Subject: Robot vacuum and mop with a self-emptying dock

Hello,

We supply floor-care machines to a large appliance manufacturer, which sells them under its own name. For next year it wants a robot that vacuums and mops, with a dock that charges it and empties its dust. We expect 200,000 sets a year. Our customer reopens the price every autumn, so we aim for a manufacturing cost of 85 euros a set.

The robot must pass under furniture that stands 95 mm off the floor, and between chair legs 370 mm apart (side bristles may reach further). The dock may take 260 mm of wall and 370 mm of height. It may be 210 mm deep, counting its cable and anything that lies on the floor in front. A dry set should weigh no more than 6 kg.

The robot should run for 3 hours on its quietest setting, drive at 0.25 m/s or more and cross door sills of 20 mm. It needs 4,500 Pa of suction, the dock 15 kPa. The robot holds at least 0.2 litres of dust and 0.3 litres of water; the dock stores 2.5 litres of dirt, which the user throws away without touching it. Someone will step on the robot: 200 N must not break it.

The dock plugs into European sockets and is rated at 230 V and 650 W. The set is used indoors, in homes with children, and must meet EN 60335-1 and EN 60335-2-2.

We have a press shop, a toolroom with milling and turning, an injection moulding hall, a paint line and manual assembly. Our regular suppliers do die casting, sheet metal, extrusion, rubber, springs, textiles, electronics and motors.

Kind regards,
Purchasing and Product Planning

# The design

**What sills, feet and suction ask**

I take the robot at 2.9 kg and the dock at 2.2 kg. With 0.4 kg of water and dust the robot weighs 32 N. Three loads size the structure: a wheel climbing a 20 mm sill, a 200 N foot on the robot, and the dock's own suction. The fan I choose reaches 17 kPa. Over the dirt chamber's opening of 0.025 m² that pulls the lid down with 425 N.

**Seeing without a turret**

The wheels are 68 mm in diameter, and the housings over them reach 71.5 mm. Under a deck at 74 and a cover, the body is 83 high. A laser scanner on the roof is the usual choice, but a 24 mm unit there makes 107 mm, against a limit of 95. So the scanner stands inside the nose, behind a slot 36 wide in a dark polycarbonate band. The price is its view: the slot is about 31 mm from the scanner's axis, so it sees some 60° at once, and the robot must turn to map a room. Four infrared boards behind the band and a bumper with two switches cover the near field.

**Emptying from the rear**

Emptying through the floor of the bin needs a tongue under the robot. The bin begins 38 mm inside the rim, and the tower with its cable already takes 189 mm, so tongue and tower would pass 230 mm; 210 are allowed. Instead the robot backs up to a recess, and the bin's spout lands on a rubber cushion on two springs with 3 mm of travel. Two sprung contacts above it carry 20 V. All four springs, fully pressed, push back with 7.9 N; the two tyres give 11.8 N at rated torque. With about 8 N on each tyre, the floor must offer a friction of 0.5. The wet cloth's drag adds to that and has to be measured.

In the dock, fan and bag stand one above the other. Side by side, a fan housing of 111 mm and a chamber of 204 mm need 315 mm of wall, against 260.

**Wheels that climb**

Each wheel sits on an arm that is also its gearbox. The arm pivots round the motor, 56.1 mm from the axle, and drops 30°, or 28 mm. A tension spring presses the tyre down with about 7 N, and the arm's upper stop carries the rest of the 8 N on it.

At a 20 mm sill the wheel's lever is √(34² − 14²) = 31 mm. With the whole weight on two wheels, each needs 16.2 N × 0.031 m = 0.50 N m; the drive peaks at 0.8. At the rated 0.2 N m it turns at 85 rpm, which is 0.30 m/s.

Brushless hub motors would be quieter, but the cost target decides for brushed motors with three moulded spur stages, 57:1. At stall the last mesh carries 0.8 / 0.0204 = 39 N. On 4.8 mm of face at module 0.8 that is about 34 MPa, bearable for a short peak, as acetal yields near 65. The output runs in a 6800 ball bearing, 9 mm from the middle of the tyre. The side brush uses the same motor pinion, first gear and second gear, so three gearboxes share those tools. Acetal meshes with nylon in every stage.

Skids beside the caster carry the nose's ramp down to 3 mm above the floor, and two runners on the roller cover lift the roller over a sill. Against a foot on the robot, each wheel housing has 3 mm feet with two gussets, and a rib over the gear case takes the push.

**Brushes and air**

The main roller floats on a hinged frame, 5° up and 2° down from its working position. Its weight on the blades is about 1.7 N, an estimate to be tested. Even at a friction of 1 that asks for 1.7 × 0.0195 = 0.033 N m; the 7.5:1 drive is rated at 0.05. One end keys into the gear, the other runs in a 685 ball bearing. The side brush has 0.025 N m, or 0.3 N at its 85 mm tips.

Blower (5,300 Pa), scanner, pump and dock fan (650 W, 17 kPa) are bought complete, with their bearings. So are battery, filter, switches and mains supply. The battery holds 14.4 V × 2.6 Ah = 37 Wh, which leaves 12.5 W for three hours. A second string of cells would cost more and add nearly 190 g, so I keep one.

**A chamber against 17 kPa**

A plain flat wall 104 mm wide would bow inward. Five hoops, about 8 mm deep and 28 mm apart, carry the chamber's 2.5 mm wall. Between them it sees 0.5 × 0.017 × (28 / 2.5)² = 1.1 MPa. A rib grid stiffens the lid, and suction pulls its silicone lip tight. Hoops and grid bend more than the wall; their stress has to be worked out before release.

Bars with 3.7 mm gaps keep fingers from the fan. The bag's switch lies in the relay's coil circuit, so the fan can't run without a bag.

**Two hundred thousand a year**

At this volume nearly every solid piece is injection moulded, mostly in ABS with walls near 2 mm and 0.55° of draft. The dock's outer shells stay upright, so four slides form their outsides. Shells, base and chamber round the mains parts are flame-retardant ABS, the fan housing flame-retardant polypropylene. The roller frame and caster fork are nylon, the roller's bearing seats and pivot caps acetal. Tyres and roller blades are moulded over their cores. Seals that need only an outline are die-cut foam, contacts are stamped brass, and the caster's stem is cold headed.

**Leads and hoses**

Leads run from plugs on the main board. Those to the arms and the roller frame have slack. Clips under the deck keep the rear leads above the bin. The small plugs differ in series or pin count wherever a swap would do harm on the low-voltage side. On the dock's mains side the cord's plug has four pins, the fan's five and the power supply's three: were the last two alike, a swap in a repair at home would run the fan as soon as the dock has mains. A hose takes water from the tank through a check valve to the pump, and on to two drips over the cloth.

**Building and opening it**

Wheel drives, brush drives, bin and tank are built first. The chassis takes sensors, drives, blower, duct, scanner and main board from above. The upper body is plugged in on long leads and screwed on from below; then the bumper slides on. Battery, roller, side brush and mop go in from underneath, where the user or a repairer reaches them again. The tank pulls out rearward with the bin in it. The dock's tower is plugged in beside its foot, then set on four columns and screwed down.

**Check against the brief**

- Under 95 mm, between legs 370 mm apart: met, 83 high, 329 long and 327 wide.
- Dock 260 × 210 × 370: met with the lid shut, 228 × 189 with cable × 330. The open lid reaches 480; the buyer must say whether it may pass 370.
- 6 kg: met, 5.1 kg.
- 3 hours: to be tested against the 12.5 W above; if the quietest setting draws more, the pack needs cells of higher capacity. At full power the 30 W blower alone empties the battery in 1¼ hours. Recharging at 0.5 A takes more than 5 hours.
- 0.25 m/s: met, 0.30.
- 20 mm sill: to be tested. The torque is there, but the tyre's lugs must hook the edge, since friction alone would have to reach 31 / 14 = 2.2; if they slip, they need more than their 1.8 mm of depth. A bevel of 45° runs right up to the bumper, so that the nose can ride up; if it ended 0.4 mm lower, a square sill of just this height would meet an upright edge. Whether the nose rides up before the bumper's switches trip is to be tested too; if not, its springs must be stiffer.
- 4,500 Pa and 15 kPa: the units are rated at 5,300 Pa and 17 kPa; suction at the inlets is to be tested.
- Dust 0.2 l: missed if it lies level. The bin has 0.26 below the filter, but only 0.12 below the inlet's lower edge. More than that would stand in the inlet, and a larger bin takes its room from the water. Is 0.12 enough for the buyer, since the dock empties the bin? If not, the inlet must sit higher or the bin grow. Water 0.3 l: about 0.35 estimated, to be tested. Dirt 2.5 l: missed as drawn. The bag is sold as 3 l, but at 142 × 124 × 142 with edges rounded by 34 it holds about 2.1. It and the chamber must grow at least 25 mm taller, of the 40 that the dock has left; the real filling is then to be tested. To throw the dirt away untouched, the collar's open 22 mm inlet needs a shutter.
- 200 N foot: to be tested.
- 230 V, 650 W: met by the fan; charging has to pause while it runs.
- EN 60335: to be tested.
- 85 euros: not costed; a priced parts list must show it. Shared gears, brushed motors and one string of cells serve it.
- 200,000 a year: press hours and assembly time are still to be worked out.

Three more weak spots stay open; the buyer has yet to judge the first and the last. The mop doesn't lift, so it must come off for carpets. About 2.4 N at the top of the open lid tips the dock (21.6 N × 54 / 477, since the fan's weight lies behind the middle); doubling that takes about 1 kg of ballast even at the front, and the set past 6 kg. It should still stand on the 10° slope of EN 60335-1: to topple there, its weight would have to lie 54 / tan 10° = 306 mm up, and the fan keeps it far lower. The manual must tell the user to set the dock against a wall, on which the open lid leans before the dock can fall backward; sideways it still tips about as easily, so it needs a wall fixing or a lift-off lid, neither of which is in the model yet. And the scanner's view stays narrow.

design.py (build123d, millimetres) builds the pieces and their assembly, and ends with product, the parts list, where each made piece names the folder of its shop programs. Its other words: bodies: what moves as one, the first standing still; joins: how the copies of a body hold; joints: a tree, each at 0 in the pose drawn; stops: copies that meet at the end of a range; couples: gears, screws, belts and cables; followers: pushed along until they touch; rolls: how it runs on the floor; springs: their two ends; cables: drawn only; order: each copy with the way it comes from, and how far; show: about six seconds of the product at work; along: threaded on before the wire is fixed; bends: pressed aside as the other moves; limbs: a latch, tab or flap that bends as part of its piece; yearly: how many are made in a year; spec: the ratings, loads, sizes and flows of such a product; drives: what moves each axis. Part 1 of 4:

FILE: design.py
"""Robot vacuum and mop with its auto-empty dock. The robot stands on the origin and drives toward -y; its left is +x."""

import math

from build123d import *


# Mouldings and screws
WALL = 2
DRAFT = 0.55
SIDES = (1, -1)  # left, right
PILOT, CLEAR, BOSS = 2.3, 3.3, 6.2  # for 2.9 tapping screws
SMALL_PILOT, SMALL_CLEAR, SMALL_BOSS = 1.7, 2.5, 4.8  # for 2.2 tapping screws

# Robot outside; angles run from the nose toward the left
BODY_R = 163.5
STRIP_R = 165
HEIGHT = 83
RIM_Z, GROOVE_Z = 82, 78.3
BUMPER_Z, BUMPER_END, REAR_START = 20, 94, 98
RUB_Z, RUB_END = 24, 87
BAND_Z, BAND_H, BAND_END = 51.5, 32, 78.5  # the last is the centre of each round end
BAND_TAPER = 12.5  # of its edges
SLOT_W, SLOT_H, SLOT_Z = 36, 12.5, 52.5
DIMPLE_X, DIMPLE_PITCH, DIMPLE_COLUMNS, DIMPLE_D, DIMPLE_DEPTH = 21, 3.8, 12, (1.6, 1), 0.3  # a field on each side of the slot; the dimples shrink outward
COVER_R, BEVEL_W, BEVEL_DROP = 152, 22, 3
KEY_D = 14
KEYS = [(-26, -105), (0, -114), (26, -105)]
VENT_Y, VENT_Z, VENT_PITCH = 61, 28, 4.8

# Chassis and upper frame
FLOOR_Z, FLOOR_R, SHELF_Z, RAMP_R, NOSE_R = 10, 136, 20.5, 145, 155
FLOOR_TOP, SHELF_TOP = FLOOR_Z + WALL, SHELF_Z + WALL
DECK_Z, APRON_Z, TOWER_Z = 74, 68, 62
DECK_TOP = DECK_Z + WALL
TOWERS = [(22, -31), (-22, -31), (46, -108), (-73, -108), (76, 78), (-76, 78), (131, 76), (-131, 76)]
PILOT_TOWERS = TOWERS[3:5]  # their collars locate the upper frame
COVER_SCREWS = [(70, -95), (-70, -95), (125, -20), (-125, -20), (100, 95), (-100, 95), (0, 125), (0, 0)]
KEY_SCREWS, KEY_ROOT, KEY_GAP, KEY_TRAVEL = [(-14, -90), (14, -90)], -93.6, 0.2, 0.45
KEY_BOARD = (-35, 35, -120, -84)
KEY_BOARD_Z, THIN_BOARD, KEY_SWITCH_H = 74.5, 1, 1.5  # TL3342 switches, which click after 0.25
BOARD, BOARD_NOTCH = (-92, 38, -109, -39), (-66, -100)
BOARD_Z, BOARD_T = 59, 1.6
BOARD_SCREWS = [(30, -56), (-30, -56), (30, -84), (-30, -84), (-60, -103)]
MAIN_PLUGS = {"left wheel": (27, -43.5), "speaker": (15.5, -43.5), "charge": (8.3, -43.5), "battery": (-6, -43.5), "switch": (-22, -43.5), "roller": (-33, -43.5), "pump": (-41.5, -43.5), "right wheel": (-54, -43.5),
              "brush": (-61.5, -56), "right sensors": (-61.5, -80), "blower": (33.5, -70), "left sensors": (22, -104.5), "lidar": (3, -104.5), "keys": (-13, -104.5), "rear sensors": (9, -62)}
KEY_PLUG, EYE_PLUG, ENCODER_PLUG = (0, -87.6), (0, 4.6), (0, 11.5)
BATTERY, BATTERY_Y = (70, 37, 37), -70
HATCH_SCREWS = [(44, BATTERY_Y), (-44, BATTERY_Y)]
CLIFFS, CLIFF, CLIFF_Z = [(44, -124), (-44, -124), (111, -69.5), (-111, -69.5)], (18, 8, 7), 15
EYES, EYE_Z, EYE_BOARD = [(-77.5, 149), (-16, 146), (16, 146), (77.5, 149)], 44, (26, 16)  # angle and radius of each sensor board
HOOD, HOOD_Y, HOOD_WALL, HOOD_PINS = (21.6, 8, 8.7), -3.5, 1.1, [(9.4, 1.6), (-9.4, 1.6)]
TUNNEL_X, TUNNEL_W, BEAM_X = 7.5, 4.4, 1.3  # the last: the dock's two lamps, on each side of the hood's middle wall
REAR_EYE_X, REAR_EYE_Y, REAR_EYE = 19, 147, (7, 5, 5)
CLIP_Y, LEAD_Z = (60, 95, 130), 72.3
LIDAR_Y, LIDAR_Z = -132, 38
LIDAR_SCREWS = [(28, -117), (-28, -117)]
BLOWER, BLOWER_TOP, FOAM_T = (80, -93), 48.8, 3.5
SPEAKER, PUMP, PUMP_Z, PUMP_D = (98, 73), (-101.5, 72.5), 22, 16
PUMP_BARB = PUMP_Z + 3.1
DRIPS = [(72, 63), (-72, 63)]
POWER_ANGLE, POWER_Z = -112, SHELF_TOP + 4.3
CONTACT_X, CONTACT_Z = 47.5, 72.5
CONTACT_L, CONTACT_W, CONTACT_T, TAB_W, TAB_L = 15.5, 7.5, 0.6, 3, 7

# Bumper guides
BUMPER_TRAVEL, BUMPER_BOSS_Z = 4, 27.5
BUMPER_INSIDE = [(150, DECK_TOP + 0.9), (160.4, DECK_TOP + 0.2), (161, BUMPER_Z)]
STRIP_SCREWS, STRIP_SCREW_R = (-66, -36, -9, 9, 36, 66), 158
GUIDE_X, GUIDE_Y = 149, 4
BUMPER_SPRING_X, BUMPER_SPRING_Y, BUMPER_SPRING_Z, BUMPER_SPRING_L = 62, -147.4, 27.7, 20
BUMP_SWITCH = (80, -121, 23)
SWITCH_HOLES, SWITCH_T = (-3.25, 3.25), 5.8  # subminiature microswitch, 13 x 6
LEVER_PRESSED = 5.4  # from the holes; the lever is free at 7.7, has switched by 6 and lies flat at 5.3
LEVER_PIVOT, LEVER_SWING = (-5.4, 3.9), 12.6

# Gear trains: module, pinion teeth, wheel teeth
WHEEL_STAGES = [(0.5, 12, 42), (0.6, 12, 46), (0.8, 12, 51)]
BRUSH_STAGES = WHEEL_STAGES[:2] + [(0.8, 12, 38)]
ROLLER_STAGES = [(0.6, 12, 54), (0.8, 18, 30)]
SHIFT = 0.3
CASE_WALL, CASE_H, CASE_NOSE = 1.8, 12.4, 15.5
LID_SEAT = CASE_H + 1.2
PIN_CAP, PIN_FLOOR = 4.6, 0.8
MOTOR_D, MOTOR_SCREW, MOTOR_THREAD, MOTOR_TAB = 24.4, 8.5, 3.6, 8.5


def centres(stages):
    """Where the shafts of a train lie along its line, from the motor on."""
    return [sum(m * (a + b) / 2 for m, a, b in stages[:k]) for k in range(len(stages) + 1)]


WHEEL_SHAFTS, BRUSH_SHAFTS, ROLLER_SHAFTS = centres(WHEEL_STAGES), centres(BRUSH_STAGES), centres(ROLLER_STAGES)

# Drive wheels
WHEEL_D, WHEEL_W, RIM_D, TRACK, AXLE_Y = 68, 18, 60, 220, 12
AXLE_Z, ARM, ARM_DROP = WHEEL_D / 2, WHEEL_SHAFTS[-1], 30
PIVOT_Y, ARM_X = AXLE_Y - ARM, 120.5
WHEEL_MID = TRACK / 2 - ARM_X
BARREL_D, STUB_D = 28.6, 10
HORN, HORN_W, SPRING_PEG = 33, 8, 5
HORN_TIP = (-HORN * math.sin(math.radians(ARM_DROP / 2)), HORN * math.cos(math.radians(ARM_DROP / 2)))
WELL = (99.7, 136.1, -62, 49)
HOUSING_TOP = 60.8
HOUSING_SCREWS, HOUSING_FOOT = [(128, -71), (112, 58)], 3
ARM_SPRING_X, ANCHOR_Y = 128, 38
LIFT_SWITCH = (117.2, PIVOT_Y + 18)
ARM_SCREWS = [(20, 15), (20, -15), (ARM + 24.6, 0)]

# Caster
CASTER_Y, CASTER_D, TRAIL, CASTER_TOP = -122, 20, 7, 29
SKID_Z, SKID_TOP = 3, 18
STEM_D, STEM_L, STEM_HEAD = 4, 13.7, (6.6, 1.3)

# Main roller
ROLLER_Y, ROLLER_Z, ROLLER_D, ROLLER_L, BLADE_L = 4, 19.5, 39, 156, 149
CHAMBER_R, CHAMBER_X, SKIRT = 20.5, (-79, 83.5), -13.5
FRAME_ARM, FRAME_ARM_X, FRAME_TAIL, FLOAT, SINK = 48, 64, 14, 5, 2  # the last two: degrees up and down from where the blades touch the floor
RUNNER_X, RUNNER_TIP = 36, (-35, -8.7)
ROLLER_MOTOR_ANGLE, ROLLER_CASE_H, IDLER_FLOOR, PIN_BOSS_H = 55, 12.8, 0.55, 3
ROLLER_SCREWS = [(-11.6, 0), (ROLLER_SHAFTS[1] + 9, 17), (ROLLER_SHAFTS[1] - 9, -17.4)]
HOOK_X, HOOK_Y, CAP_W, CAP_X = 48, CHAMBER_R + WALL + 1.15, 16, 79
CAP_EAR = 8.2
CAP_SCREW = (FRAME_ARM_X + 5, ROLLER_Y - FRAME_ARM + CAP_EAR)

# Side brush
BRUSH, BRUSH_R, BRUSH_ARMS = (-101, -96), 85, (45, 165, 285)
BRUSH_LINE, BRUSH_CASE_Z = 32, 37.5
BRUSH_CASE_SCREWS = [(20, 14.6), (20, -14.6), (-16.4, 0)]
BRUSH_EARS = [(9, -21), (44, -23.5), (8, 20.5)]

# Air path, bin and tank
PORT, INLET_Z, OUTLET_Z, DUCT_WALL = (60, 14.6), 32.5, 58.6, 1.6
BAY_Y, BAY_X, TANK_Y, BULKHEAD = 44, 62.6, 90, 2.6
RAIL_X, RAIL_END, RAIL_TOP = 66.2, 130, 21
DUCT_SCREWS = [(45, -44), (78, 46)]
BIN_X, BIN_Y, BIN_Z, BIN_TOP = 62, (46, 126), (12.2, 52), 67.5
FILTER, FILTER_Z, FILTER_WALL = (112.8, 68.8), 43, 1.6
BIN_HINGE = (BIN_Y[0] + 1.5, BIN_Z[1] + 3)
SPOUT, SPOUT_Z, SPOUT_END = (47, 25), 25, 163.4  # it stands proud of the tank
INLET_FLAP, SPOUT_FLAP, FLAP_OPEN = (BIN_Y[0] + 1.95, INLET_Z + 1), (BIN_Y[1], SPOUT_Z + 0.3), 60
TANK_TOP, CHANNEL_TOP, DETENT_Y = 64.6, 40.2, 104
FILLER, FEED, PICKUP = (103, 107), (-100, 58), (106, 98, 13.5)
LATCH_Y, LATCH_W, LATCH_Z, LATCH_TRAVEL, PAWL_X, PAWL_L = 146.5, 28, 52, 3.5, 9, 6
MOP_PEGS, MOP_X, MOP_Y, MOP_R, MOP_Z, CLOTH_T = [(88, 108), (-88, 108)], 123, 57, 151, 4.2, 4

# Dock
DOCK_Y, DOCKED = 308, -70.3  # the second is how far the robot backs until it sits on contacts and nozzle
DOCK_W, DOCK_D, DOCK_H, DOCK_R = 228, 164, 330, 62
TRIM_Z, TRIM_H, LID_Z = 145, 4, 324.5
TRIM_TOP = TRIM_Z + TRIM_H
RECESS_W, RECESS_H, RECESS_Y, RECESS_BLEND = 140, 104, -67, 6
PANE, PANE_Z = (121, 47), 73
POST, POST_Z, POST_TIP = (12, 21), 74, -81.6
LAMP, LAMP_Z = (2.2, 8.5), 161.5
NOTCH_W, NOTCH_H = 60, 3.5
# Dock inside
BASE_Z = 2.2
BASE_TOP = BASE_Z + WALL
COLUMNS = [(84, 44), (-84, 44), (84, -44), (-84, -44)]
FEET = [(66, 58), (-66, 58), (66, -52), (-66, -52)]
BRACKET_Y, BRACKET_SCREWS, MOUNT_Z = -46, [(44, -37), (-44, -37)], 12
POST_TRAVEL, NOZZLE_TRAVEL, SEAT_Y = 4, 3, -62
NOZZLE_Y, PIPE_Y, PIPE_END, ELBOW_Y = -76, -73.6, -38, -27
NOZZLE, NOZZLE_BORE = (56, 31, 5.8), (36, 16)
PIPE, NOZZLE_SPRING_X = (42, 22), 31
RISER, RISER_W = (-76, 8), 36
ELBOW_SCREWS = [(-62, -18), (-30, 34)]
FAN, FAN_TOP, FAN_SCREW_R = (12, 10), 146, 61
FAN_FLOOR, FAN_LEAD = 40, (27, 0)
EXHAUST, EXHAUST_Y, EXHAUST_Z, PAD_T = (76, 56), 72, 69, 10
CHAMBER_Z, CHAMBER_INSET, CHAMBER_TOP = TRIM_TOP + WALL, 12, 325.3
GASKET_TIP = CHAMBER_TOP - 0.4
HOOPS, HOOP_INSET, FLOOR_RIB_H, BRACE_INSET = range(180, 300, 28), 4.5, 14, 15
HOLDER_Z, BAG_Z, HOLDER_TOP = 245, 280, 302
BAG_X = RISER[0] + RISER_W / 2 + 1.8
BAG_SEAL_T, COLLAR_X, COLLAR_T = 4, BAG_X + 2.2, 3
BAG_SWITCH, BAG_LEAD = (COLLAR_X + 0.5 - LEVER_PRESSED, RISER[1]), (RISER[0], RISER[1] - 26)
HINGE_X, HINGE_Y, HINGE_Z, LUG_W, LID_OPEN = 34, 77, 322.5, 6, 100
CHAMBER_FLANGE = HINGE_Z - 5.5
SUPPLY, SUPPLY_HOLES = (38, 48), (63, 33)
DOCK_BOARD, DOCK_BOARD_SIZE, DOCK_BOARD_HOLES = (62, -3), (66, 52), (58, 44)
DOCK_PLUGS = {"mains": (25, 6), "fan": (12, -19), "supply in": (7, 19), "supply out": (-18.5, 22), "contacts": (-28.5, 10), "beacon": (-28.5, -1), "lamp": (-28.5, -12), "bag": (-19, -21.5)}
CORD, PLUG, PLUG_H = (-30, 20), (-70, 150), 32

# Coil springs: outer diameter, wire, active coils, free length
# An arm's spring presses its tyre down with 7 N of the 8 N that it carries, and with 5.4 N at full drop; the bumper's two hold it out with 4 N
ARM_SPRING, BUMPER_SPRING, LATCH_SPRING, DOCK_SPRING = (7, 0.7, 37, 38), (6, 0.45, 10, 29.5), (5.4, 0.45, 6, 13), (5.6, 0.45, 10, 20)

ALONG_X = Plane.YZ
ALONG_Y = Plane((0, 0, 0), (-1, 0, 0), (0, 1, 0))


def rect(x0, x1, y0, y1, r=0):
    with BuildSketch() as s:
        with Locations(((x0 + x1) / 2, (y0 + y1) / 2)):
            RectangleRounded(abs(x1 - x0), abs(y1 - y0), r) if r else Rectangle(abs(x1 - x0), abs(y1 - y0))
    return s.sketch


def oblong(w, h, r=0, at=(0, 0)):
    return rect(at[0] - w / 2, at[0] + w / 2, at[1] - h / 2, at[1] + h / 2, r)


def disc(d, at=(0, 0)):
    with BuildSketch() as s:
        with Locations(at):
            Circle(d / 2)
    return s.sketch


def slot(w, h, at=(0, 0)):
    with BuildSketch() as s:
        with Locations(at):
            SlotOverall(max(w, h), min(w, h), rotation=0 if w > h else 90)
    return s.sketch


def poly(points):
    """A polygon; a corner given as (x, y, r) is rounded."""
    flat = [p[:2] for p in points]
    area = sum(a[0] * b[1] - a[1] * b[0] for a, b in zip(flat, flat[1:] + flat[:1]))
    with BuildSketch() as s:
        Polygon(*(flat if area > 0 else flat[::-1]), align=None)
        for p in points:
            if len(p) > 2:
                fillet(s.vertices().sort_by_distance((p[0], p[1], 0))[0], p[2])
    return s.sketch


def lobes(*circles):
    """The outline that a band takes round circles (x, r) on the X axis."""
    leans = [math.asin((a[1] - b[1]) / (b[0] - a[0])) for a, b in zip(circles, circles[1:])]
    on = lambda c, t, s: (c[0] + c[1] * math.sin(t), s * c[1] * math.cos(t))
    edges = [Edge.make_line(on(a, t, s), on(b, t, s)) for s in SIDES for a, b, t in zip(circles, circles[1:], leans)]
    edges += [Edge.make_three_point_arc(on(c, t, s), on(c, (t + u) / 2, s), on(c, u, s)) for s in SIDES for c, t, u in zip(circles[1:], leans, leans[1:])]
    for c, t, way in ((circles[0], leans[0], -1), (circles[-1], leans[-1], 1)):
        edges.append(Edge.make_three_point_arc(on(c, t, 1), (c[0] + way * c[1], 0), on(c, t, -1)))
    face = Face(Wire(edges))
    return Sketch([face if face.normal_at().Z > 0 else -face])


def teeth(module, count, shift, gap_first=False):
    """Involute spur gear, 20 degrees, with a moulded gear's backlash. A tooth points along +X, or a gap along -X."""
    alpha, pitch = math.radians(20), module * count / 2
    base, tip, root = pitch * math.cos(alpha), pitch + module * (1 + shift), pitch - module * (1.25 - shift)
    involute = lambda a: math.tan(a) - a
    half = lambda r: (math.pi / 2 + 2 * shift * math.tan(alpha) - 0.08) / count + involute(alpha) - involute(math.acos(min(base / r, 1)))
    at = lambda r, a: (r * math.cos(a), r * math.sin(a))
    low, step, edges = max(base, root), 2 * math.pi / count, []
    for k in range(count):
        a = k * step + (math.pi + step / 2) * gap_first
        for s in SIDES:
            edges.append(Edge.make_three_point_arc(*(at(r, a + s * half(r)) for r in (low, (low + tip) / 2, tip))))
            if low > root:
                edges.append(Edge.make_line(at(root, a + s * half(low)), at(low, a + s * half(low))))
        edges.append(Edge.make_line(at(tip, a - half(tip)), at(tip, a + half(tip))))
        edges.append(Edge.make_line(at(root, a + half(low)), at(root, a + step - half(low))))
    face = Face(Wire(edges))
    return Sketch([face if face.normal_at().Z > 0 else -face])


def pad(sketch, a, b, draft=DRAFT, on=Plane.XY):
    """The sketch at level a, carried to level b and narrowing by the draft."""
    base, solids = on.offset(a), []
    for face in sketch.faces():
        solid = Solid.extrude(base * face, on.z_dir * (b - a))
        if draft:
            walls = [f for f in solid.faces() if abs(f.normal_at().dot(on.z_dir)) < 0.5]
            solid = solid.draft(walls, Plane(base.origin, z_dir=on.z_dir * (b - a)), draft)
        solids.append(solid)
    return solids[0] if len(solids) == 1 else Compound(solids)


def rod(d, a, b, at=(0, 0), on=Plane.XY):
    return pad(disc(d, at), a, b, 0, on)


def peg(d, a, b, at=(0, 0), on=Plane.XY):
    return pad(disc(d, at), a, b, DRAFT, on)


def stack(*sections):
    """A ruled solid through outlines, each with its level."""
    return Solid.make_loft([Pos(0, 0, z) * outline.wire() for outline, z in sections], ruled=True)


def turned(profile, start=0, end=360):
    """A profile of (radius, z) swept about Z, between two angles from the nose."""
    return Solid.revolve(Rot(0, 0, start - 90) * (Plane.XZ * poly(profile).face()), end - start, Axis.Z)


def ring(r0, r1, z0, z1, start=0, end=360):
    return turned([(r0, z0), (r1, z0), (r1, z1), (r0, z1)], start, end)


def polar(r, angle):
    return r * math.sin(math.radians(angle)), -r * math.cos(math.radians(angle))


def radial(angle):
    """A plane through the robot's axis that faces outward at that angle; its Y is up."""
    x, y = polar(1, angle)
    return Plane((0, 0, 0), (-y, x, 0), (x, y, 0))


def grid(centre, size):
    return [(centre[0] + i * size[0] / 2, centre[1] + j * size[1] / 2) for i in SIDES for j in SIDES]


def join(*solids):
    add(list(solids))


def cut(*solids):
    add(list(solids), mode=Mode.SUBTRACT)


def screw_posts(places, foot, top, under, pilot=PILOT):
    """Posts for tapping screws, cored from the underside."""
    join(*(pad(disc(7, at), top, foot, -DRAFT) for at in places))
    cut(*(pad(disc(3.8, at), top - 8.5, under - 1, -DRAFT) for at in places))
    cut(*(rod(pilot, top - 9, top, at) for at in places))


def switch_holes(at, along=(1, 0)):
    return [(at[0] + u * along[0], at[1] + u * along[1]) for u in SWITCH_HOLES]


def switch_seat(at, z, foot, along=(1, 0)):
    """A screw boss and a locating peg for a microswitch."""
    screw, pin = switch_holes(at, along)
    join(peg(SMALL_BOSS, z, foot, screw), turned([(0, z - 1), (0.95, z - 1), (0.95, z + 4), (0.7, z + 4.6), (0, z + 4.6)]).moved(Pos(*pin)))
    cut(rod(1.6, z - 4.8, z, screw))


def arm_place(side):
    """A wheel gearbox: X runs from the pivot to the axle, Z outward."""
    return Plane((side * ARM_X, PIVOT_Y, AXLE_Z), (0, 1, 0), (side, 0, 0)).location


DOCK = Pos(0, DOCK_Y, 0)
FRAME = Pos(0, ROLLER_Y, ROLLER_Z)
# The roller's and the side brush's gearbox: X runs from the motor to the output, Z away from the motor
ROLLER_LINE = Vector(0, math.cos(math.radians(ROLLER_MOTOR_ANGLE)), -math.sin(math.radians(ROLLER_MOTOR_ANGLE)))
ROLLER_BOX = Plane(Vector(CHAMBER_X[0], 0, 0) - ROLLER_LINE * ROLLER_SHAFTS[-1], ROLLER_LINE, (-1, 0, 0))
BRUSH_WAY = Vector(-math.cos(math.radians(BRUSH_LINE)), -math.sin(math.radians(BRUSH_LINE)), 0)
BRUSH_BOX = Plane(Vector(*BRUSH, BRUSH_CASE_Z) - BRUSH_WAY * BRUSH_SHAFTS[-1], BRUSH_WAY, (0, 0, -1))
BRUSH_POSTS = [tuple(BRUSH_BOX.from_local_coords(p))[:2] for p in BRUSH_EARS]
BRUSH_SEAT = BRUSH_CASE_Z - CASE_H - CASE_WALL
CONTACT_ANGLES = [180 - s * math.degrees(math.asin(CONTACT_X / BODY_R)) for s in SIDES]


# Robot body

def bay_ports(a, b):
    """The two air ports and the water feed in the chassis' upright walls."""
    ports = [pad(oblong(PORT[0] + 2, PORT[1] + 2, 1.5, (0, z)), a, b, 0, ALONG_Y) for z in (INLET_Z, OUTLET_Z)]
    return ports + [rod(9, TANK_Y - 4, b, (-FEED[0], FEED[1]), ALONG_Y)]


def pump_windows(top):
    r = PUMP_D / 2
    return [pad(rect(PUMP[0] - 3, PUMP[0] + 3, PUMP[1] + s * (r - 1.9), PUMP[1] + s * (r + 0.1)), FLOOR_Z, top, 0) for s in SIDES]


def well_outline(grow, r):
    return rect(WELL[0] - grow, WELL[1] + grow, WELL[2] - grow, WELL[3] + grow, r)


def saddles(side, flare):
    """The bores in which a wheel arm pivots, half in the chassis and half in the housing; each half flares toward its mouth."""
    a, bores = math.radians(flare), []
    for d, x0, x1 in ((BARREL_D, WELL[0] - 4, WELL[0] + 1), (STUB_D, WELL[1] - 1, WELL[1] + 4)):
        r = d / 2 + 0.15
        lip, foot = (r * math.cos(a), r * math.sin(a)), r / math.cos(a)
        half = Face(Wire([Edge.make_three_point_arc(lip, (0, math.copysign(r, a)), (-lip[0], lip[1])), *Wire.make_polygon([(-lip[0], lip[1]), (-foot, 0), (foot, 0), lip], close=False).edges()]))
        bores.append(pad(half.moved(Pos(PIVOT_Y, AXLE_Z)), side * x0, side * x1, 0, ALONG_X))
    return bores


def housing_pilot(at, play=0):
    """A cone on each screw post locates the wheel housing, which comes down at a slant."""
    return turned([(PILOT / 2, AXLE_Z), (2.8 + play, AXLE_Z), (2.3 + play, AXLE_Z + 1.3 + play), (PILOT / 2, AXLE_Z + 1.3 + play)]).moved(Pos(*at))


def make_chassis():
    both = lambda sketch: [sketch, sketch.mirror(Plane.YZ)]
    mirrored = lambda places: [(s * x, y) for s in SIDES for x, y in places]
    pivot_y, caster, battery = ROLLER_Y - FRAME_ARM, (0, CASTER_Y), (0, BATTERY_Y)
    with BuildPart() as p:
        join(turned([(0, FLOOR_Z), (NOSE_R, FLOOR_Z), (NOSE_R, SHELF_TOP), (RAMP_R - 0.9, SHELF_TOP), (FLOOR_R - 0.9, FLOOR_TOP), (0, FLOOR_TOP)]))
        join(ring(NOSE_R - 1, BODY_R, FLOOR_Z, SHELF_TOP, REAR_START, 360 - REAR_START))
        cut(pad(rect(-170, 170, TANK_Y, 170), 0, 30, 0))
        # Bin bay and bulkheads
        t = BULKHEAD
        half = [(BAY_X, BAY_Y), (BAY_X, TANK_Y - 0.1), (132, TANK_Y - 0.1), (132, TANK_Y - t), (BAY_X + t, TANK_Y - t), (BAY_X + t, BAY_Y - t)]
        join(pad(poly(half + [(-x, y) for x, y in half[::-1]]), FLOOR_Z + 1, DECK_Z - 0.2))
        rail = poly([(TANK_Y - 1, FLOOR_Z), (RAIL_END, FLOOR_Z), (RAIL_END, RAIL_TOP - 2), (RAIL_END - 5, RAIL_TOP), (TANK_Y - 1, RAIL_TOP)])
        join(*(pad(rail, -80, 80, 0, ALONG_X) & pad(oblong(t, 100, 0, (s * RAIL_X, TANK_Y)), FLOOR_Z, RAIL_TOP) for s in SIDES))  # the tank rides on these two rails
        # Wheel wells, battery well, caster well
        join(*(pad(s, FLOOR_Z + 1, AXLE_Z) for s in both(well_outline(2.4, 5))))
        join(pad(oblong(BATTERY[0] + 6, BATTERY[1] + 6, 4, battery), FLOOR_Z + 1, 53), pad(oblong(100, 48, 6, battery), FLOOR_Z + 1, FLOOR_TOP + WALL))
        join(*(peg(SMALL_BOSS + 0.6, FLOOR_TOP, 19, at) for at in HATCH_SCREWS), *(peg(SMALL_BOSS + 0.6, 52, BOARD_Z, at) for at in BOARD_SCREWS[:4]))
        join(peg(46.4, FLOOR_Z + 1, CASTER_TOP + 2.3, caster), peg(8.6, CASTER_TOP + 1, 36, caster))
        # Seats for cliff sensors, blower, speaker and pump
        join(*(pad(oblong(CLIFF[0] + 3.2, CLIFF[1] + 3.2, 1.6, at), FLOOR_Z + 1, CLIFF_Z + CLIFF[2]) for at in CLIFFS))
        join(peg(42, FLOOR_Z + 1, 22, BLOWER), peg(23.4, FLOOR_Z + 1, 17, SPEAKER))
        join(*(pad(oblong(2, 21, 0, (PUMP[0] + u, PUMP[1])), FLOOR_Z + 1, PUMP_Z) for u in (-9, 9)))
        join(*(peg(3.2, FLOOR_Z + 1, 19, at) for at in DRIPS))
        # Saddles and stops of the roller frame
        for s in SIDES:
            join(pad(oblong(4, 14, 0, (s * CAP_SCREW[0], pivot_y + 1)), FLOOR_Z + 1, ROLLER_Z), peg(BOSS, FLOOR_Z + 1, ROLLER_Z, (s * CAP_SCREW[0], CAP_SCREW[1])))
            rest = 18 * math.tan(math.radians(SINK)) + 5 / math.cos(math.radians(SINK))
            join(pad(oblong(6, 2, 0, (s * FRAME_ARM_X, pivot_y + 17)), FLOOR_Z + 1, ROLLER_Z - rest, 0))
            tail = FRAME_TAIL * math.sin(math.radians(FLOAT)) + 5 * math.cos(math.radians(FLOAT))
            join(pad(oblong(6, 4, 0, (s * FRAME_ARM_X, pivot_y - FRAME_TAIL + 1)), FLOOR_Z + 1, ROLLER_Z - tail, 0))
            cut(rod(6.3, s * (FRAME_ARM_X + 2), s * (FRAME_ARM_X + 8), (pivot_y, ROLLER_Z), ALONG_X), rod(PILOT, FLOOR_Z + 1.5, ROLLER_Z, (s * CAP_SCREW[0], CAP_SCREW[1])))
        # Bumper: spring pockets, switch seats, sensor board slots
        back = BUMPER_SPRING_Y + BUMPER_SPRING_L
        for s in SIDES:
            x = s * BUMPER_SPRING_X
            funnel = poly([(x + u * w, y) for u, way in ((1, 1), (-1, -1)) for w, y in ((4.6, back - 7), (3.2, back - 3), (3.2, back + 0.1))[::way]])
            cradle = poly([(back - 6, FLOOR_Z + 1), (back + 1, FLOOR_Z + 1), (back + 1, BUMPER_SPRING_Z - 3.1), (back - 3, BUMPER_SPRING_Z - 3.1), (back - 6, BUMPER_SPRING_Z - 4.6)])
            join(pad(rect(x - 5.6, x + 5.6, back - 6, back + 2) - funnel, FLOOR_Z + 1, 31.5), pad(cradle, x - 2, x + 2, 0, ALONG_X) & pad(oblong(1.8, 20, 0, (x, back)), FLOOR_Z + 1, 31.5))
            join(pad(oblong(12, 3.6, 0, (s * BUMP_SWITCH[0], BUMP_SWITCH[1])), FLOOR_Z + 1, BUMP_SWITCH[2]))
        for angle, r in EYES:
            turn = Rot(0, 0, angle)
            join(*(pad(turn * oblong(4, 4.8, 0, (s * EYE_BOARD[0] / 2, -r - BOARD_T / 2)), FLOOR_Z + 1, EYE_Z + 8) for s in SIDES))
            cut(pad(turn * oblong(EYE_BOARD[0] + 0.3, BOARD_T + 0.2, 0, (0, -r - BOARD_T / 2)), EYE_Z, EYE_Z + 9, 0))
        # Screw posts, and the towers that take the screws of the upper frame from below
        screw_posts(mirrored(HOUSING_SCREWS), FLOOR_Z + 1, AXLE_Z, FLOOR_Z)
        join(*(housing_pilot(at) for at in mirrored(HOUSING_SCREWS)))
        screw_posts(LIDAR_SCREWS, FLOOR_Z + 1, LIDAR_Z, FLOOR_Z)
        screw_posts(DUCT_SCREWS, FLOOR_Z + 1, OUTLET_Z - PORT[1] / 2, FLOOR_Z)
        screw_posts(BOARD_SCREWS[4:], FLOOR_Z + 1, BOARD_Z, FLOOR_Z, SMALL_PILOT)
        join(*(peg(BOSS, FLOOR_Z + 1, BRUSH_SEAT, at) for at in BRUSH_POSTS), *(pad(disc(9.6, at), TOWER_Z, FLOOR_Z + 1, -DRAFT) for at in TOWERS))
        cut(*(pad(disc(6.2, at), TOWER_Z - WALL, FLOOR_Z - 1, -DRAFT) for at in TOWERS))
        cut(*(rod(CLEAR, TOWER_Z - 3, TOWER_Z, at) for at in TOWERS), *(rod(PILOT, FLOOR_TOP + 1, BRUSH_SEAT, at) for at in BRUSH_POSTS))
        join(*(turned([(BOSS / 2 - 0.02, TOWER_Z), (4.8, TOWER_Z), (4.77, TOWER_Z + 3), (3.9, TOWER_Z + 3), (BOSS / 2, TOWER_Z + 1.8)]).moved(Pos(*at)) for at in PILOT_TOWERS))
        # The ramp that lifts the nose over thresholds
        cut(turned([(FLOOR_R, FLOOR_Z), (RAMP_R, SHELF_Z), (170, SHELF_Z), (170, 0), (FLOOR_R, 0)]))
        for s in SIDES:
            switch_seat((s * BUMP_SWITCH[0], BUMP_SWITCH[1]), BUMP_SWITCH[2], BUMP_SWITCH[2] - 5.8, (s, 0))
        # Openings
        cut(*(pad(s, AXLE_Z, FLOOR_Z - 1) for s in both(well_outline(0.1, 2.5))), *saddles(1, -5), *saddles(-1, -5))
        roller_opening = rect(-96, 96, ROLLER_Y - 28, ROLLER_Y + 30, 3) + [rect(s * RUNNER_X - 1.6, s * RUNNER_X + 1.6, ROLLER_Y + RUNNER_TIP[0] - 1.5, ROLLER_Y) for s in SIDES]
        cut(pad(roller_opening, FLOOR_TOP + 1, FLOOR_Z - 1), rod(13, 0, 25, BRUSH))
        cut(pad(oblong(BATTERY[0] + 2, BATTERY[1] + 2, 2, battery), FLOOR_Z, 51), pad(oblong(96, 44, 4, battery), FLOOR_Z, FLOOR_TOP, 0), pad(oblong(14, 8, 2, (0, BATTERY_Y + 12)), 50, 54, 0))
        cut(*(rod(SMALL_PILOT, FLOOR_Z, 18, at) for at in HATCH_SCREWS), *(rod(SMALL_PILOT, 53.4, BOARD_Z, at) for at in BOARD_SCREWS[:4]))
        cut(peg(42.6, FLOOR_Z - 1, CASTER_TOP + 0.3, caster), rod(STEM_D + 0.2, CASTER_TOP, 37, caster))
        cut(*(pad(oblong(CLIFF[0] + 0.4, CLIFF[1] + 0.4, 0, at), CLIFF_Z + CLIFF[2], CLIFF_Z) for at in CLIFFS), *(pad(oblong(CLIFF[0] - 4, CLIFF[1] - 2, 1, at), 0, CLIFF_Z, 0) for at in CLIFFS))
        cut(peg(38, 22, FLOOR_TOP, BLOWER), rod(20.2, FLOOR_TOP + 1.5, 18, SPEAKER), rod(17, FLOOR_TOP, 15, SPEAKER))
        cut(*(rod(2, 0, 13, (SPEAKER[0] + 4.5 * i, SPEAKER[1] + 4.5 * j)) for i in (-1, 0, 1) for j in (-1, 0, 1)), *(rod(1.4, 0, 20, at) for at in DRIPS))
        cut(rod(PUMP_D + 0.1, PUMP[0] - 11, PUMP[0] + 11, (PUMP[1], PUMP_Z), ALONG_X), *bay_ports(BAY_Y - 4, TANK_Y + 1))
        for s in SIDES:  # the pump's snap hooks, each over a window
            r = PUMP_D / 2
            hook = [(r + 0.1, FLOOR_TOP), (r + 0.1, PUMP_BARB), (r - 0.55, PUMP_BARB), (r - 0.55, PUMP_BARB + 0.5), (r + 0.5, PUMP_BARB + 2.5), (r + 1.4, PUMP_BARB + 2.5), (r + 1.7, FLOOR_TOP)]
            join(pad(poly([(PUMP[1] + s * y, z) for y, z in hook]), PUMP[0] - 3, PUMP[0] + 3, 0, ALONG_X))
        cut(*pump_windows(FLOOR_TOP))
        # Notches for the bumper's bosses, and slots for its guide pins
        for angle in STRIP_SCREWS:
            x, y = polar(STRIP_SCREW_R, angle)
            cut(pad(slot(SMALL_BOSS + 0.8, 20, (x, y + BUMPER_TRAVEL - 7)), 15, 25, 0))
        cut(*(pad(slot(4.3, 4.3 + BUMPER_TRAVEL - 0.3, (s * GUIDE_X, GUIDE_Y + BUMPER_TRAVEL / 2)), 15, 25, 0) for s in SIDES))
        # Notches for the leads of the charging contacts and the rear receivers
        cut(*(pad(oblong(6, 6, 0, (s * x, BAY_Y - 1)), LEAD_Z - 1.2, DECK_Z, 0) for s in SIDES for x in (CONTACT_X, REAR_EYE_X)))
    return p.part


def tank_bay():
    return pad(rect(-220, 220, TANK_Y, 220), APRON_Z, 0, -DRAFT)


def contact_seat(angle):
    """A recess and a slit for a contact's tabs; the slit flares so that its core draws out rearward."""
    side, w, lean = math.copysign(1, 180 - angle), CONTACT_L / 2 + 2 * CONTACT_T + 0.1, math.tan(math.radians(abs(180 - angle) + 1))
    plan = poly([(side * w, -159), (side * w, -168), (-side * w, -168), (-side * w, -159)]) + poly([(side * w, -161.4), (side * (w + 6.6 * lean), -168), (side * w, -168)])
    slit = pad(Rot(0, 0, angle) * plan, CONTACT_Z - TAB_W / 2 - 0.1, CONTACT_Z + TAB_W / 2 + 0.1, 0)
    return slit + pad(oblong(CONTACT_L + 3.6, CONTACT_W + 0.4, 2, (0, CONTACT_Z)), BODY_R - 0.7, 168, 0, radial(angle))


def vent_holes(side):
    """Staggered exhaust holes in a side wall; on the right the power switch takes the lowest rows."""
    places = [(VENT_Y + (i - 3.5 + j % 2 / 2) * VENT_PITCH, VENT_Z + j * VENT_PITCH) for j in range(0 if side > 0 else 2, 8) for i in range(8 - j % 2)]
    return [rod(2.6, side * (math.sqrt(160 ** 2 - y * y) - 1), side * 162, (y, z), ALONG_X) for y, z in places]


def switch_notch():
    """KCD11 rocker cut-out, 13.2 x 8.6, which the chassis closes"""
    return pad(oblong(13.2, 8.6, 0, (0, POWER_Z)), 158, 168, 0, radial(POWER_ANGLE))


def rear_eye_holes():
    """Through them the two rear receivers see the dock's beams."""
    return [pad(slot(6.4, 3.6, (s * REAR_EYE_X, DECK_Z - REAR_EYE[1] / 2)), 157, 168, 0, ALONG_Y) for s in SIDES]


def make_upper_frame():
    with BuildPart() as p:
        outer = [(BODY_R + 0.2, SHELF_TOP), (BODY_R - 0.35, RIM_Z - 0.8), (BODY_R - 1, RIM_Z), (160.9, RIM_Z), (160.5, GROOVE_Z)]
        inner = [(COVER_R + 1, GROOVE_Z), (COVER_R + 0.6, DECK_TOP), (COVER_R - 1, DECK_TOP), (COVER_R - 1, DECK_Z), (154, DECK_Z), (155, DECK_Z + 1.2), (160.9, DECK_Z + 1.2), (161.45, SHELF_TOP)]
        join(turned(outer + inner, REAR_START, 360 - REAR_START))
        cut(tank_bay())
        join(rod(2 * COVER_R, DECK_Z, DECK_TOP), ring(COVER_R - 1, NOSE_R, DECK_Z, DECK_TOP, -REAR_START + 1, REAR_START - 1))
        join(*(peg(BOSS, DECK_Z, TOWER_Z, at) for at in TOWERS))
        join(pad(oblong(LATCH_W - 2, 2, 0, (0, LATCH_Y + PAWL_L + 1.08)), DECK_Z + 1.5, APRON_Z))  # catch for the tank's latch
        runner = poly([(BIN_Y[0] + 3, DECK_Z + 1), (BIN_Y[0] + 3.5, BIN_TOP + 0.2), (BIN_Y[1] - 8, BIN_TOP + 0.2), (BIN_Y[1] + 6, DECK_Z + 1)])
        join(*(pad(runner, s * 29, s * 31, 0, ALONG_X) & pad(oblong(1.3, 200, 0, (s * 30, TANK_Y)), DECK_Z + 1, BIN_TOP) for s in SIDES))  # they hold the bin's lid shut, and keep the tank from tipping out of its latch
        for s in SIDES:  # cheeks that hold and shade each rear receiver, and clips that keep the leads above the bin
            join(*(pad(oblong(1.3, 20, 0, (s * REAR_EYE_X + u * (REAR_EYE[0] + 1.4) / 2, REAR_EYE_Y + 9)), DECK_Z + 1.5, APRON_Z + 0.6) & rod(2 * 161.6, 0, 80) for u in SIDES))
            join(*(pad(oblong(1.3, 4, 0, (s * x + u * 1.27, y)), DECK_Z + 1, LEAD_Z - 2) for x in (CONTACT_X, REAR_EYE_X) for y in CLIP_Y for u in SIDES))
        cut(*(peg(PILOT + 0.08, TOWER_Z, DECK_Z - 0.5, at) for at in TOWERS), *(rod(SMALL_CLEAR, DECK_Z, DECK_TOP, at) for at in COVER_SCREWS))
        x0, x1, y0, y1 = KEY_BOARD
        cut(pad(rect(x0 - 1, x1 + 1, y0 - 1, y1 + 6, 3), DECK_Z, DECK_TOP, 0))
        cut(*vent_holes(1), *vent_holes(-1), switch_notch(), *rear_eye_holes(), *(contact_seat(angle) for angle in CONTACT_ANGLES))
    return p.part


def bevelled(r, top):
    """The cover's body: flat on top, with a crescent that falls toward the nose."""
    slope = BEVEL_DROP / BEVEL_W
    crown = turned([(0, 60), (COVER_R + 40, 60), (COVER_R + 40, top - 40 * slope), (COVER_R, top), (0, top)]).moved(Pos(0, BEVEL_W))
    return pad(disc(2 * r), GROOVE_Z + 0.3 - (r < COVER_R), top + 1, 2) & crown


def make_top_cover():
    with BuildPart() as p:
        join(bevelled(COVER_R, HEIGHT))
        cut(bevelled(COVER_R - 1.8, HEIGHT - WALL))
        join(*(turned([(142.8, DECK_TOP), (143.9, DECK_TOP), (144, HEIGHT - 1.8), (142.7, HEIGHT - 1.8)], a, a + 62) for a in (57, 122, 176, 241)))
        join(*(peg(SMALL_BOSS, HEIGHT - 1.5, DECK_TOP, at) for at in COVER_SCREWS), *(peg(SMALL_BOSS, HEIGHT - 1.5, KEY_BOARD_Z + THIN_BOARD, at) for at in KEY_SCREWS))
        cut(*(rod(SMALL_PILOT, KEY_BOARD_Z, HEIGHT - 1.4, at) for at in COVER_SCREWS + KEY_SCREWS))
        cut(*(rod(KEY_D + 0.3, DECK_TOP, HEIGHT + 1, at) for at in KEYS))
    return p.part


def make_key_pad():
    """Three keys on spring arms; two sleeves sit on the cover's bosses, and the key board holds them there."""
    under, bar_y = HEIGHT - WALL, KEY_SCREWS[0][1]
    with BuildPart() as p:
        join(pad(oblong(58, 8, 2, (0, bar_y + 0.5)), under - 1.6, under, 0))
        for x, y in KEYS:
            join(pad(rect(x - 1.5, x + 1.5, y + 6, bar_y - 2), under - 1.6, under - 0.6, 0))
            join(rod(KEY_D + 1.4, under - 1.6, under - 0.3, (x, y)), turned([(0, under - 1), (KEY_D / 2 - 0.1, under - 1), (KEY_D / 2 - 0.15, HEIGHT - 0.3), (KEY_D / 2 - 0.45, HEIGHT), (0, HEIGHT)]).moved(Pos(x, y)))
            cut(rod(KEY_D - 3, under - 2, HEIGHT - 1.5, (x, y)))
            join(peg(2.6, HEIGHT - 1, KEY_BOARD_Z + THIN_BOARD + KEY_SWITCH_H + KEY_GAP, (x, y)))
        join(*(peg(SMALL_BOSS + 2.6, under - 1.6, KEY_BOARD_Z + THIN_BOARD, at) for at in KEY_SCREWS))
        cut(*(pad(disc(SMALL_BOSS + 0.25, at), under, KEY_BOARD_Z, -DRAFT) for at in KEY_SCREWS))
    return p.part


def band_outline(r0, r1, inset):
    """The window band between two radii, with its round ends."""
    half = lambda r: BAND_H / 2 - inset - (BODY_R - r) * math.tan(math.radians(BAND_TAPER))
    cone = turned([(0, 150), (half(150), 150), (half(170), 170), (0, 170)]).moved(Pos(0, BAND_Z))
    ends = [(radial(s * BAND_END) * cone) & ring(r0, r1, 20, 80, *sorted((s * BAND_END, s * 90))) for s in SIDES]
    return [turned([(r0, BAND_Z - half(r0)), (r1, BAND_Z - half(r1)), (r1, BAND_Z + half(r1)), (r0, BAND_Z + half(r0))], -BAND_END, BAND_END), *ends]


def make_bumper():
    with BuildPart() as p:
        outer = [(BODY_R - 0.8, BUMPER_Z), (BODY_R, BUMPER_Z + 0.7), (BODY_R, RIM_Z - 2.5), (BODY_R - 1, RIM_Z), (160.9, RIM_Z), (160.5, GROOVE_Z)]
        join(turned(outer + [(150, GROOVE_Z), *BUMPER_INSIDE], -REAR_START, REAR_START))
        cut(pad(rect(-170, 170, polar(BODY_R, BUMPER_END)[1], 40), 0, 90, 0))
        rub_strip = turned([(162.6, BUMPER_Z + 0.2), (STRIP_R, RUB_Z - 1.5, 1), (STRIP_R, RUB_Z + 1.5, 1), (162.6, RUB_Z + 3.3)], -90, 90)  # a 22 mm threshold lifts the nose by its underside with 6 N of push; the switches need 7
        join(rub_strip & rod(2 * BODY_R, 0, 40, (0, 2 * polar(BODY_R, RUB_END)[1])))  # it fades out toward its ends
        cut(*band_outline(BODY_R - 1.2, BODY_R + 1, -0.1))
        cut(*band_outline(159, BODY_R, 2.2))
        for angle in STRIP_SCREWS:
            join(pad(Rot(0, 0, angle) * (disc(SMALL_BOSS, (0, -STRIP_SCREW_R)) + rect(-SMALL_BOSS / 2, SMALL_BOSS / 2, -161.6, -STRIP_SCREW_R)), BUMPER_BOSS_Z, BUMPER_Z))
            cut(peg(SMALL_PILOT + 0.06, BUMPER_Z, 26.2, polar(STRIP_SCREW_R, angle)))
        for s in SIDES:
            at = (s * BUMPER_SPRING_X, BUMPER_SPRING_Z)
            join(peg(9.2, -152, BUMPER_SPRING_Y + 6, at, ALONG_Y) & rod(2 * 162, 0, 80))
            socket = turned([(0, 0), (BUMPER_SPRING[0] / 2 - 0.03, 0), (BUMPER_SPRING[0] / 2 - 0.01, 1.5), (3.5, 7), (0, 7)])  # it grips the spring's end coils
            cut(ALONG_Y * socket.moved(Pos(*at, BUMPER_SPRING_Y)))
            join(pad(rect(s * (BUMP_SWITCH[0] + 3.5), s * (BUMP_SWITCH[0] + 5.5), -137.6, BUMP_SWITCH[1] - LEVER_PRESSED - BUMPER_TRAVEL), BUMP_SWITCH[2] + 1.5, BUMPER_BOSS_Z, 0))
    return p.part


def make_window_band():
    with BuildPart() as p:
        join(*band_outline(BODY_R - 1.2, BODY_R, 0))
        join(*band_outline(BODY_R - 2.4, BODY_R - 1.2, 2.4))
        join(pad(slot(SLOT_W + 3, SLOT_H + 3, (0, SLOT_Z)), -162.5, -154.5, 1, ALONG_Y) & rod(2 * 162.8, 0, 80))  # hood of the LiDAR slot
        cut(pad(slot(SLOT_W, SLOT_H, (0, SLOT_Z)), -BODY_R, -150, 1, ALONG_Y))
        face = p.faces().filter_by(GeomType.CYLINDER).sort_by(Axis.Y)[0]
        chamfer(face.inner_wires()[0].edges(), 0.7)
        for k in range(DIMPLE_COLUMNS):
            x, d, rows = DIMPLE_X + k * DIMPLE_PITCH / 2, DIMPLE_D[0] + (DIMPLE_D[1] - DIMPLE_D[0]) * k / (DIMPLE_COLUMNS - 1), 4 - k % 2
            floor = DIMPLE_DEPTH - math.sqrt(BODY_R ** 2 - x * x)
            cut(*(rod(d, floor - 1, floor, (s * x, SLOT_Z + (j - (rows - 1) / 2) * DIMPLE_PITCH), ALONG_Y) for s in SIDES for j in range(rows)))
    return p.part


def make_eye_hood():
    """Black tunnels on a sensor or beacon board, along Z: no light reaches a receiver by way of the window, and the middle wall parts the dock's two beams"""
    w, h, depth = HOOD
    inner = TUNNEL_X - TUNNEL_W / 2 - HOOD_WALL
    with BuildPart() as p:
        join(pad(oblong(w, h, 1, (0, HOOD_Y)), 0, depth))
        join(*(pad(rect(x - 1.2, x + 1.2, HOOD_Y + h / 2 - 0.5, y + 1.2), 0, 1.2, 0) for x, y in HOOD_PINS), *(rod(1.4, -BOARD_T, 0, at) for at in HOOD_PINS))
        for s in SIDES:
            cut(pad(oblong(TUNNEL_W, h - 2 * HOOD_WALL, 0, (s * TUNNEL_X, HOOD_Y)), 0, depth), pad(rect(s * HOOD_WALL / 2, s * inner, HOOD_Y - h / 2 + HOOD_WALL, HOOD_Y + h / 2 - HOOD_WALL), 0, depth))
    return p.part


def make_bumper_strip():
    """Screwed under the bumper, it reaches under the chassis; its two pins end the bumper's travel."""
    with BuildPart() as p:
        join(turned([(150, BUMPER_Z - 2), (BODY_R - 2.8, BUMPER_Z - 2), (BODY_R - 0.8, BUMPER_Z), (150, BUMPER_Z)], -BUMPER_END, BUMPER_END))  # the bevel runs up to the bumper, so that no upright edge stops a 20 mm sill
        for s in SIDES:
            join(pad(oblong(7, 9, 2, (s * GUIDE_X, GUIDE_Y)), BUMPER_Z - 2, BUMPER_Z, 0), rod(4, BUMPER_Z, SHELF_TOP + 0.4, (s * GUIDE_X, GUIDE_Y)))
        for angle in STRIP_SCREWS:
            cut(rod(SMALL_CLEAR, 0, 25, polar(STRIP_SCREW_R, angle)), rod(4.6, 0, BUMPER_Z - 1, polar(STRIP_SCREW_R, angle)))
    return p.part

def make_battery_hatch():
    with BuildPart() as p:
        join(pad(oblong(95.5, 43.5, 3.8), 0, WALL, 0), *(pad(oblong(1.2, BATTERY[1] - 2, 0, (x, 0)), WALL, WALL + 0.5, 0) for x in (-24, 0, 24)))
        for x, _ in HATCH_SCREWS:
            cut(rod(SMALL_CLEAR, 0, WALL, (x, 0)), rod(4.6, 0, 1, (x, 0)))
    return p.part


def make_battery_pad():
    with BuildPart() as p:
        join(pad(oblong(60, 20, 2), 0, 2, 0))
    return p.part


def contact_outline():
    return slot(CONTACT_L + 0.3, CONTACT_W) & oblong(CONTACT_L - 0.3, 20)


def make_contact():
    """Charging plate with two tabs that pass through a slit and take the lead; its back lies on z = 0."""
    t, x = CONTACT_T, CONTACT_L / 2
    with BuildPart() as p:
        join(pad(contact_outline(), 0, t, 0))
        for s in SIDES:
            tab = poly([(s * (x - 1), 0), (s * (x - 1), t), (s * (x + 2 * t), t, 2 * t), (s * (x + 2 * t), -TAB_L), (s * (x + t), -TAB_L), (s * (x + t), 0, t)])
            join(pad(tab, -TAB_W / 2, TAB_W / 2, 0, Plane.XZ))
    return p.part


# Gears; each lies on its own shaft, at its height above the gearbox's motor face

def pinion(stage, bore, z0, z1):
    with BuildPart() as p:
        join(pad(teeth(*stage[:2], SHIFT), z0, z1, 0))
        cut(turned([(0, z0), (bore / 2 + 0.3, z0), (bore / 2, z0 + 0.3), (bore / 2, z1), (0, z1)]))
    return p.part


def wheel_disc(stage, z0, z1, hub):
    """A gear wheel whose web is cored from both sides."""
    join(pad(teeth(stage[0], stage[2], -SHIFT, True), z0, z1, 0))
    rim, mid = stage[0] * (stage[2] / 2 - 1.6) - 1.5, (z0 + z1) / 2
    cut(ring(hub / 2, rim, z0, mid - 0.9), ring(hub / 2, rim, mid + 0.9, z1))


def make_motor_pinion():
    return pinion(WHEEL_STAGES[0], 1.95, 2.6, 7.2)


def make_first_gear():
    with BuildPart() as p:
        wheel_disc(WHEEL_STAGES[0], 3.2, 6.6, 9.2)
        join(pad(teeth(*WHEEL_STAGES[1][:2], SHIFT), 6.6, CASE_H - 0.2, 0))
        cut(ring(2.3, 4.7, 3, 4))
        join(rod(4.6, CASE_WALL + 0.2, 4))
        cut(rod(2.1, 0, CASE_H))
    return p.part


def make_second_gear():
    with BuildPart() as p:
        wheel_disc(WHEEL_STAGES[1], 7.8, 11.6, 12.2)
        join(pad(teeth(*WHEEL_STAGES[2][:2], SHIFT), CASE_WALL + 0.2, 7.8, 0))
        cut(ring(2.3, 6.2, 10.2, 12))
        join(rod(4.6, 10, CASE_H - 0.2))
        cut(rod(2.1, 0, CASE_H))
    return p.part


def flats(d, across):
    return disc(d) & oblong(d + 1, across)


def make_axle_gear():
    """Its hollow shaft runs in a 6800 ball bearing and on the lid's stub, and keys into the wheel by two flats."""
    with BuildPart() as p:
        wheel_disc(WHEEL_STAGES[2], 2.4, 7.2, 12)
        join(turned([(0, -4.4), (4.7, -4.4), (4.98, -4), (5.03, 1), (6, 1), (6, 7.2), (4.8, 7.2), (4.75, CASE_H - 0.2), (0, CASE_H - 0.2)]))
        join(pad(flats(8, 6.2), -4.4, -12))
        cut(peg(6.2, CASE_H, -2.4), peg(PILOT + 0.1, -12, -2))
    return p.part


def make_brush_gear():
    """Its shaft runs in the lid's bush and keys into the side brush."""
    end = BRUSH_CASE_Z - 6.2
    with BuildPart() as p:
        wheel_disc(BRUSH_STAGES[2], 2.4, 7.2, 9)
        join(turned([(0, CASE_WALL + 0.2), (4.5, CASE_WALL + 0.2), (4.5, 7.2), (4.44, CASE_H - 0.2), (3.9, CASE_H - 0.2), (3.72, end - 3.2), (0, end - 3.2)]))
        join(pad(flats(6.6, 5), end - 3.2, end))
        cut(peg(4.6, 0, end - 7), peg(SMALL_PILOT + 0.06, end, end - 8))
    return p.part


def make_roller_pinion():
    return pinion(ROLLER_STAGES[0], 2.25, 7.4, 12.2)


def make_roller_idler():
    with BuildPart() as p:
        wheel_disc(ROLLER_STAGES[0], 8, 11.8, 17)
        join(pad(teeth(*ROLLER_STAGES[1][:2], SHIFT), WALL + 0.2, 8, 0))
        cut(ring(2.5, 8.6, 10.2, 12), ring(2.8, 4.8, WALL, 7.6))
        join(rod(5, 10, ROLLER_CASE_H - 0.2))
        cut(rod(2.1, 0, 15))
    return p.part


def hexagon(across):
    return poly([polar(across / math.sqrt(3), 30 + 60 * k) for k in range(6)])


def make_roller_gear():
    """Its hub runs in the frame's wall and has the roller's hexagon socket."""
    with BuildPart() as p:
        wheel_disc(ROLLER_STAGES[1], WALL + 0.3, 7.4, 12)
        join(rod(12, -0.6, 3), peg(4.2, 7.4, ROLLER_CASE_H - PIN_BOSS_H - 0.2))
        cut(pad(hexagon(7.3), -0.6, 4.6), rod(2.1, 6, 15))
    return p.part


# Drive wheels

def case_outline(stages, inset=0):
    m, _, count = stages[-1]
    tip = m * (count / 2 + 1 - SHIFT)
    return lobes((0, CASE_NOSE + 0.6 - inset), (centres(stages)[-1], tip + 0.7 + CASE_WALL - inset))


def case_plan(stages, screws):
    return case_outline(stages) + [disc(SMALL_BOSS + 0.4, at) for at in screws]


def gear_case(stages, screws):
    """Tray of a three-stage gearbox, with the motor's seat, two blind pin holes and three screw bosses."""
    join(pad(case_plan(stages, screws), CASE_H, 0))
    cut(pad(case_outline(stages, CASE_WALL) - [disc(SMALL_BOSS + 0.2, at) for at in screws], CASE_H, CASE_WALL))
    join(*(peg(PIN_CAP, 0, -PIN_FLOOR, (x, 0)) - rod(MOTOR_D + 0.2, -2, 0) for x in centres(stages)[1:3]))
    cut(*(peg(SMALL_PILOT + 0.06, CASE_H, 4, at) for at in screws), *(rod(1.97, 0, 3, (x, 0)) for x in centres(stages)[1:3]))
    cut(rod(6.1, 0, 3), *(rod(2.2, 0, 3, (0, s * MOTOR_SCREW)) for s in SIDES))


def gear_lid(stages, screws):
    top = CASE_H + CASE_WALL
    join(pad(case_plan(stages, screws), CASE_H, top, 0), *(peg(PIN_CAP, top, top + PIN_FLOOR, (x, 0)) for x in centres(stages)[1:3]))
    cut(*(rod(2.04, CASE_H, top, (x, 0)) for x in centres(stages)[1:3]), *(rod(SMALL_CLEAR, CASE_H, top, at) for at in screws))
    cut(*(rod(SMALL_BOSS + 0.6, LID_SEAT, top, at) for at in screws))


def horn_outline(side):
    return Rot(0, 0, side * (90 + ARM_DROP / 2)) * slot(HORN + HORN_W, HORN_W, (HORN / 2, 0)) - disc(2 * CASE_NOSE - 1)


def make_left_arm():
    """The gear case is the suspension arm: it pivots on the barrel round the motor, and the spring pulls its horn."""
    inner = WELL[0] - ARM_X
    with BuildPart() as p:
        gear_case(WHEEL_STAGES, ARM_SCREWS)
        join(turned([(12.3, 0), (CASE_NOSE, 0), (CASE_NOSE - 0.3, inner + 0.3), (BARREL_D / 2, inner + 0.3), (BARREL_D / 2 - 0.04, inner - 3), (12.6, inner - 3)]))
        join(pad(horn_outline(1), 0, 3, 0), peg(SPRING_PEG, 3, 12, HORN_TIP))
        join(peg(23, 0, -5.4, (ARM, 0)))
        cut(turned([(0, -6), (8.3, -6), (8.3, -4.1), (9.47, -4.1), (9.52, 1.2), (9.9, CASE_WALL), (0, CASE_WALL)]).moved(Pos(ARM, 0)))  # seat of a 6800 bearing
    return p.part


def make_right_arm():
    with BuildPart() as p:
        add(make_left_arm().mirror(Plane.XZ))
    return p.part


def make_arm_lid():
    top = CASE_H + CASE_WALL
    with BuildPart() as p:
        gear_lid(WHEEL_STAGES, ARM_SCREWS)
        join(turned([(3.2, top), (6.2, top), (6.2, top + 1.2), (STUB_D / 2, top + 1.2), (STUB_D / 2 - 0.03, top + 4), (STUB_D / 2 - 0.4, top + 4.4), (3.3, top + 4.4)]))
        join(peg(5.9, CASE_H, CASE_H - 5, (ARM, 0)))
        cut(peg(3, top, CASE_H - 3.5, (ARM, 0)))
    return p.part


def make_wheel():
    """Centred on the tread; its hub faces the gearbox, whose bearing boss it overlaps as a hair labyrinth."""
    w, r, hub = WHEEL_W / 2, RIM_D / 2, -4 - WHEEL_MID
    with BuildPart() as p:
        join(turned([(r - 0.1, -w), (r, 0), (r - 0.1, w), (r - 1.9, w), (r - 2, 0), (r - 2, -1.5), (r - 1.9, -w)]), rod(2 * r - 2, -3.5, -1.5))
        join(turned([(12.5, -1.5), (14.3, -1.5), (14.1, w - 1), (12.7, w - 1)]), peg(12, -1.5, hub))
        join(*(pad(Rot(0, 0, 60 * k) * rect(6, r - 1, -0.7, 0.7), -3.5, -w + 1) for k in range(6)))
        cut(pad(flats(8.2, 6.4), hub - 0.4, -1.5), rod(10.4, hub - 0.5, hub), rod(CLEAR, -w, w))
    return p.part


def make_tyre():
    w = WHEEL_W / 2
    with BuildPart() as p:
        join(turned([(RIM_D / 2 - 0.1, -w), (AXLE_Z - 1, -w), (AXLE_Z - 0.1, 1 - w), (AXLE_Z, 0), (AXLE_Z - 0.1, w - 1), (AXLE_Z - 1, w), (RIM_D / 2 - 0.1, w), (RIM_D / 2, 0)]))
        cut(*(pad(Rot(0, 0, 7.5 * k) * rect(AXLE_Z - 1.8, AXLE_Z + 1, -1.5, 1.5), s * w, s * 0.6) for k in range(48) for s in [(-1) ** k]))
    return p.part
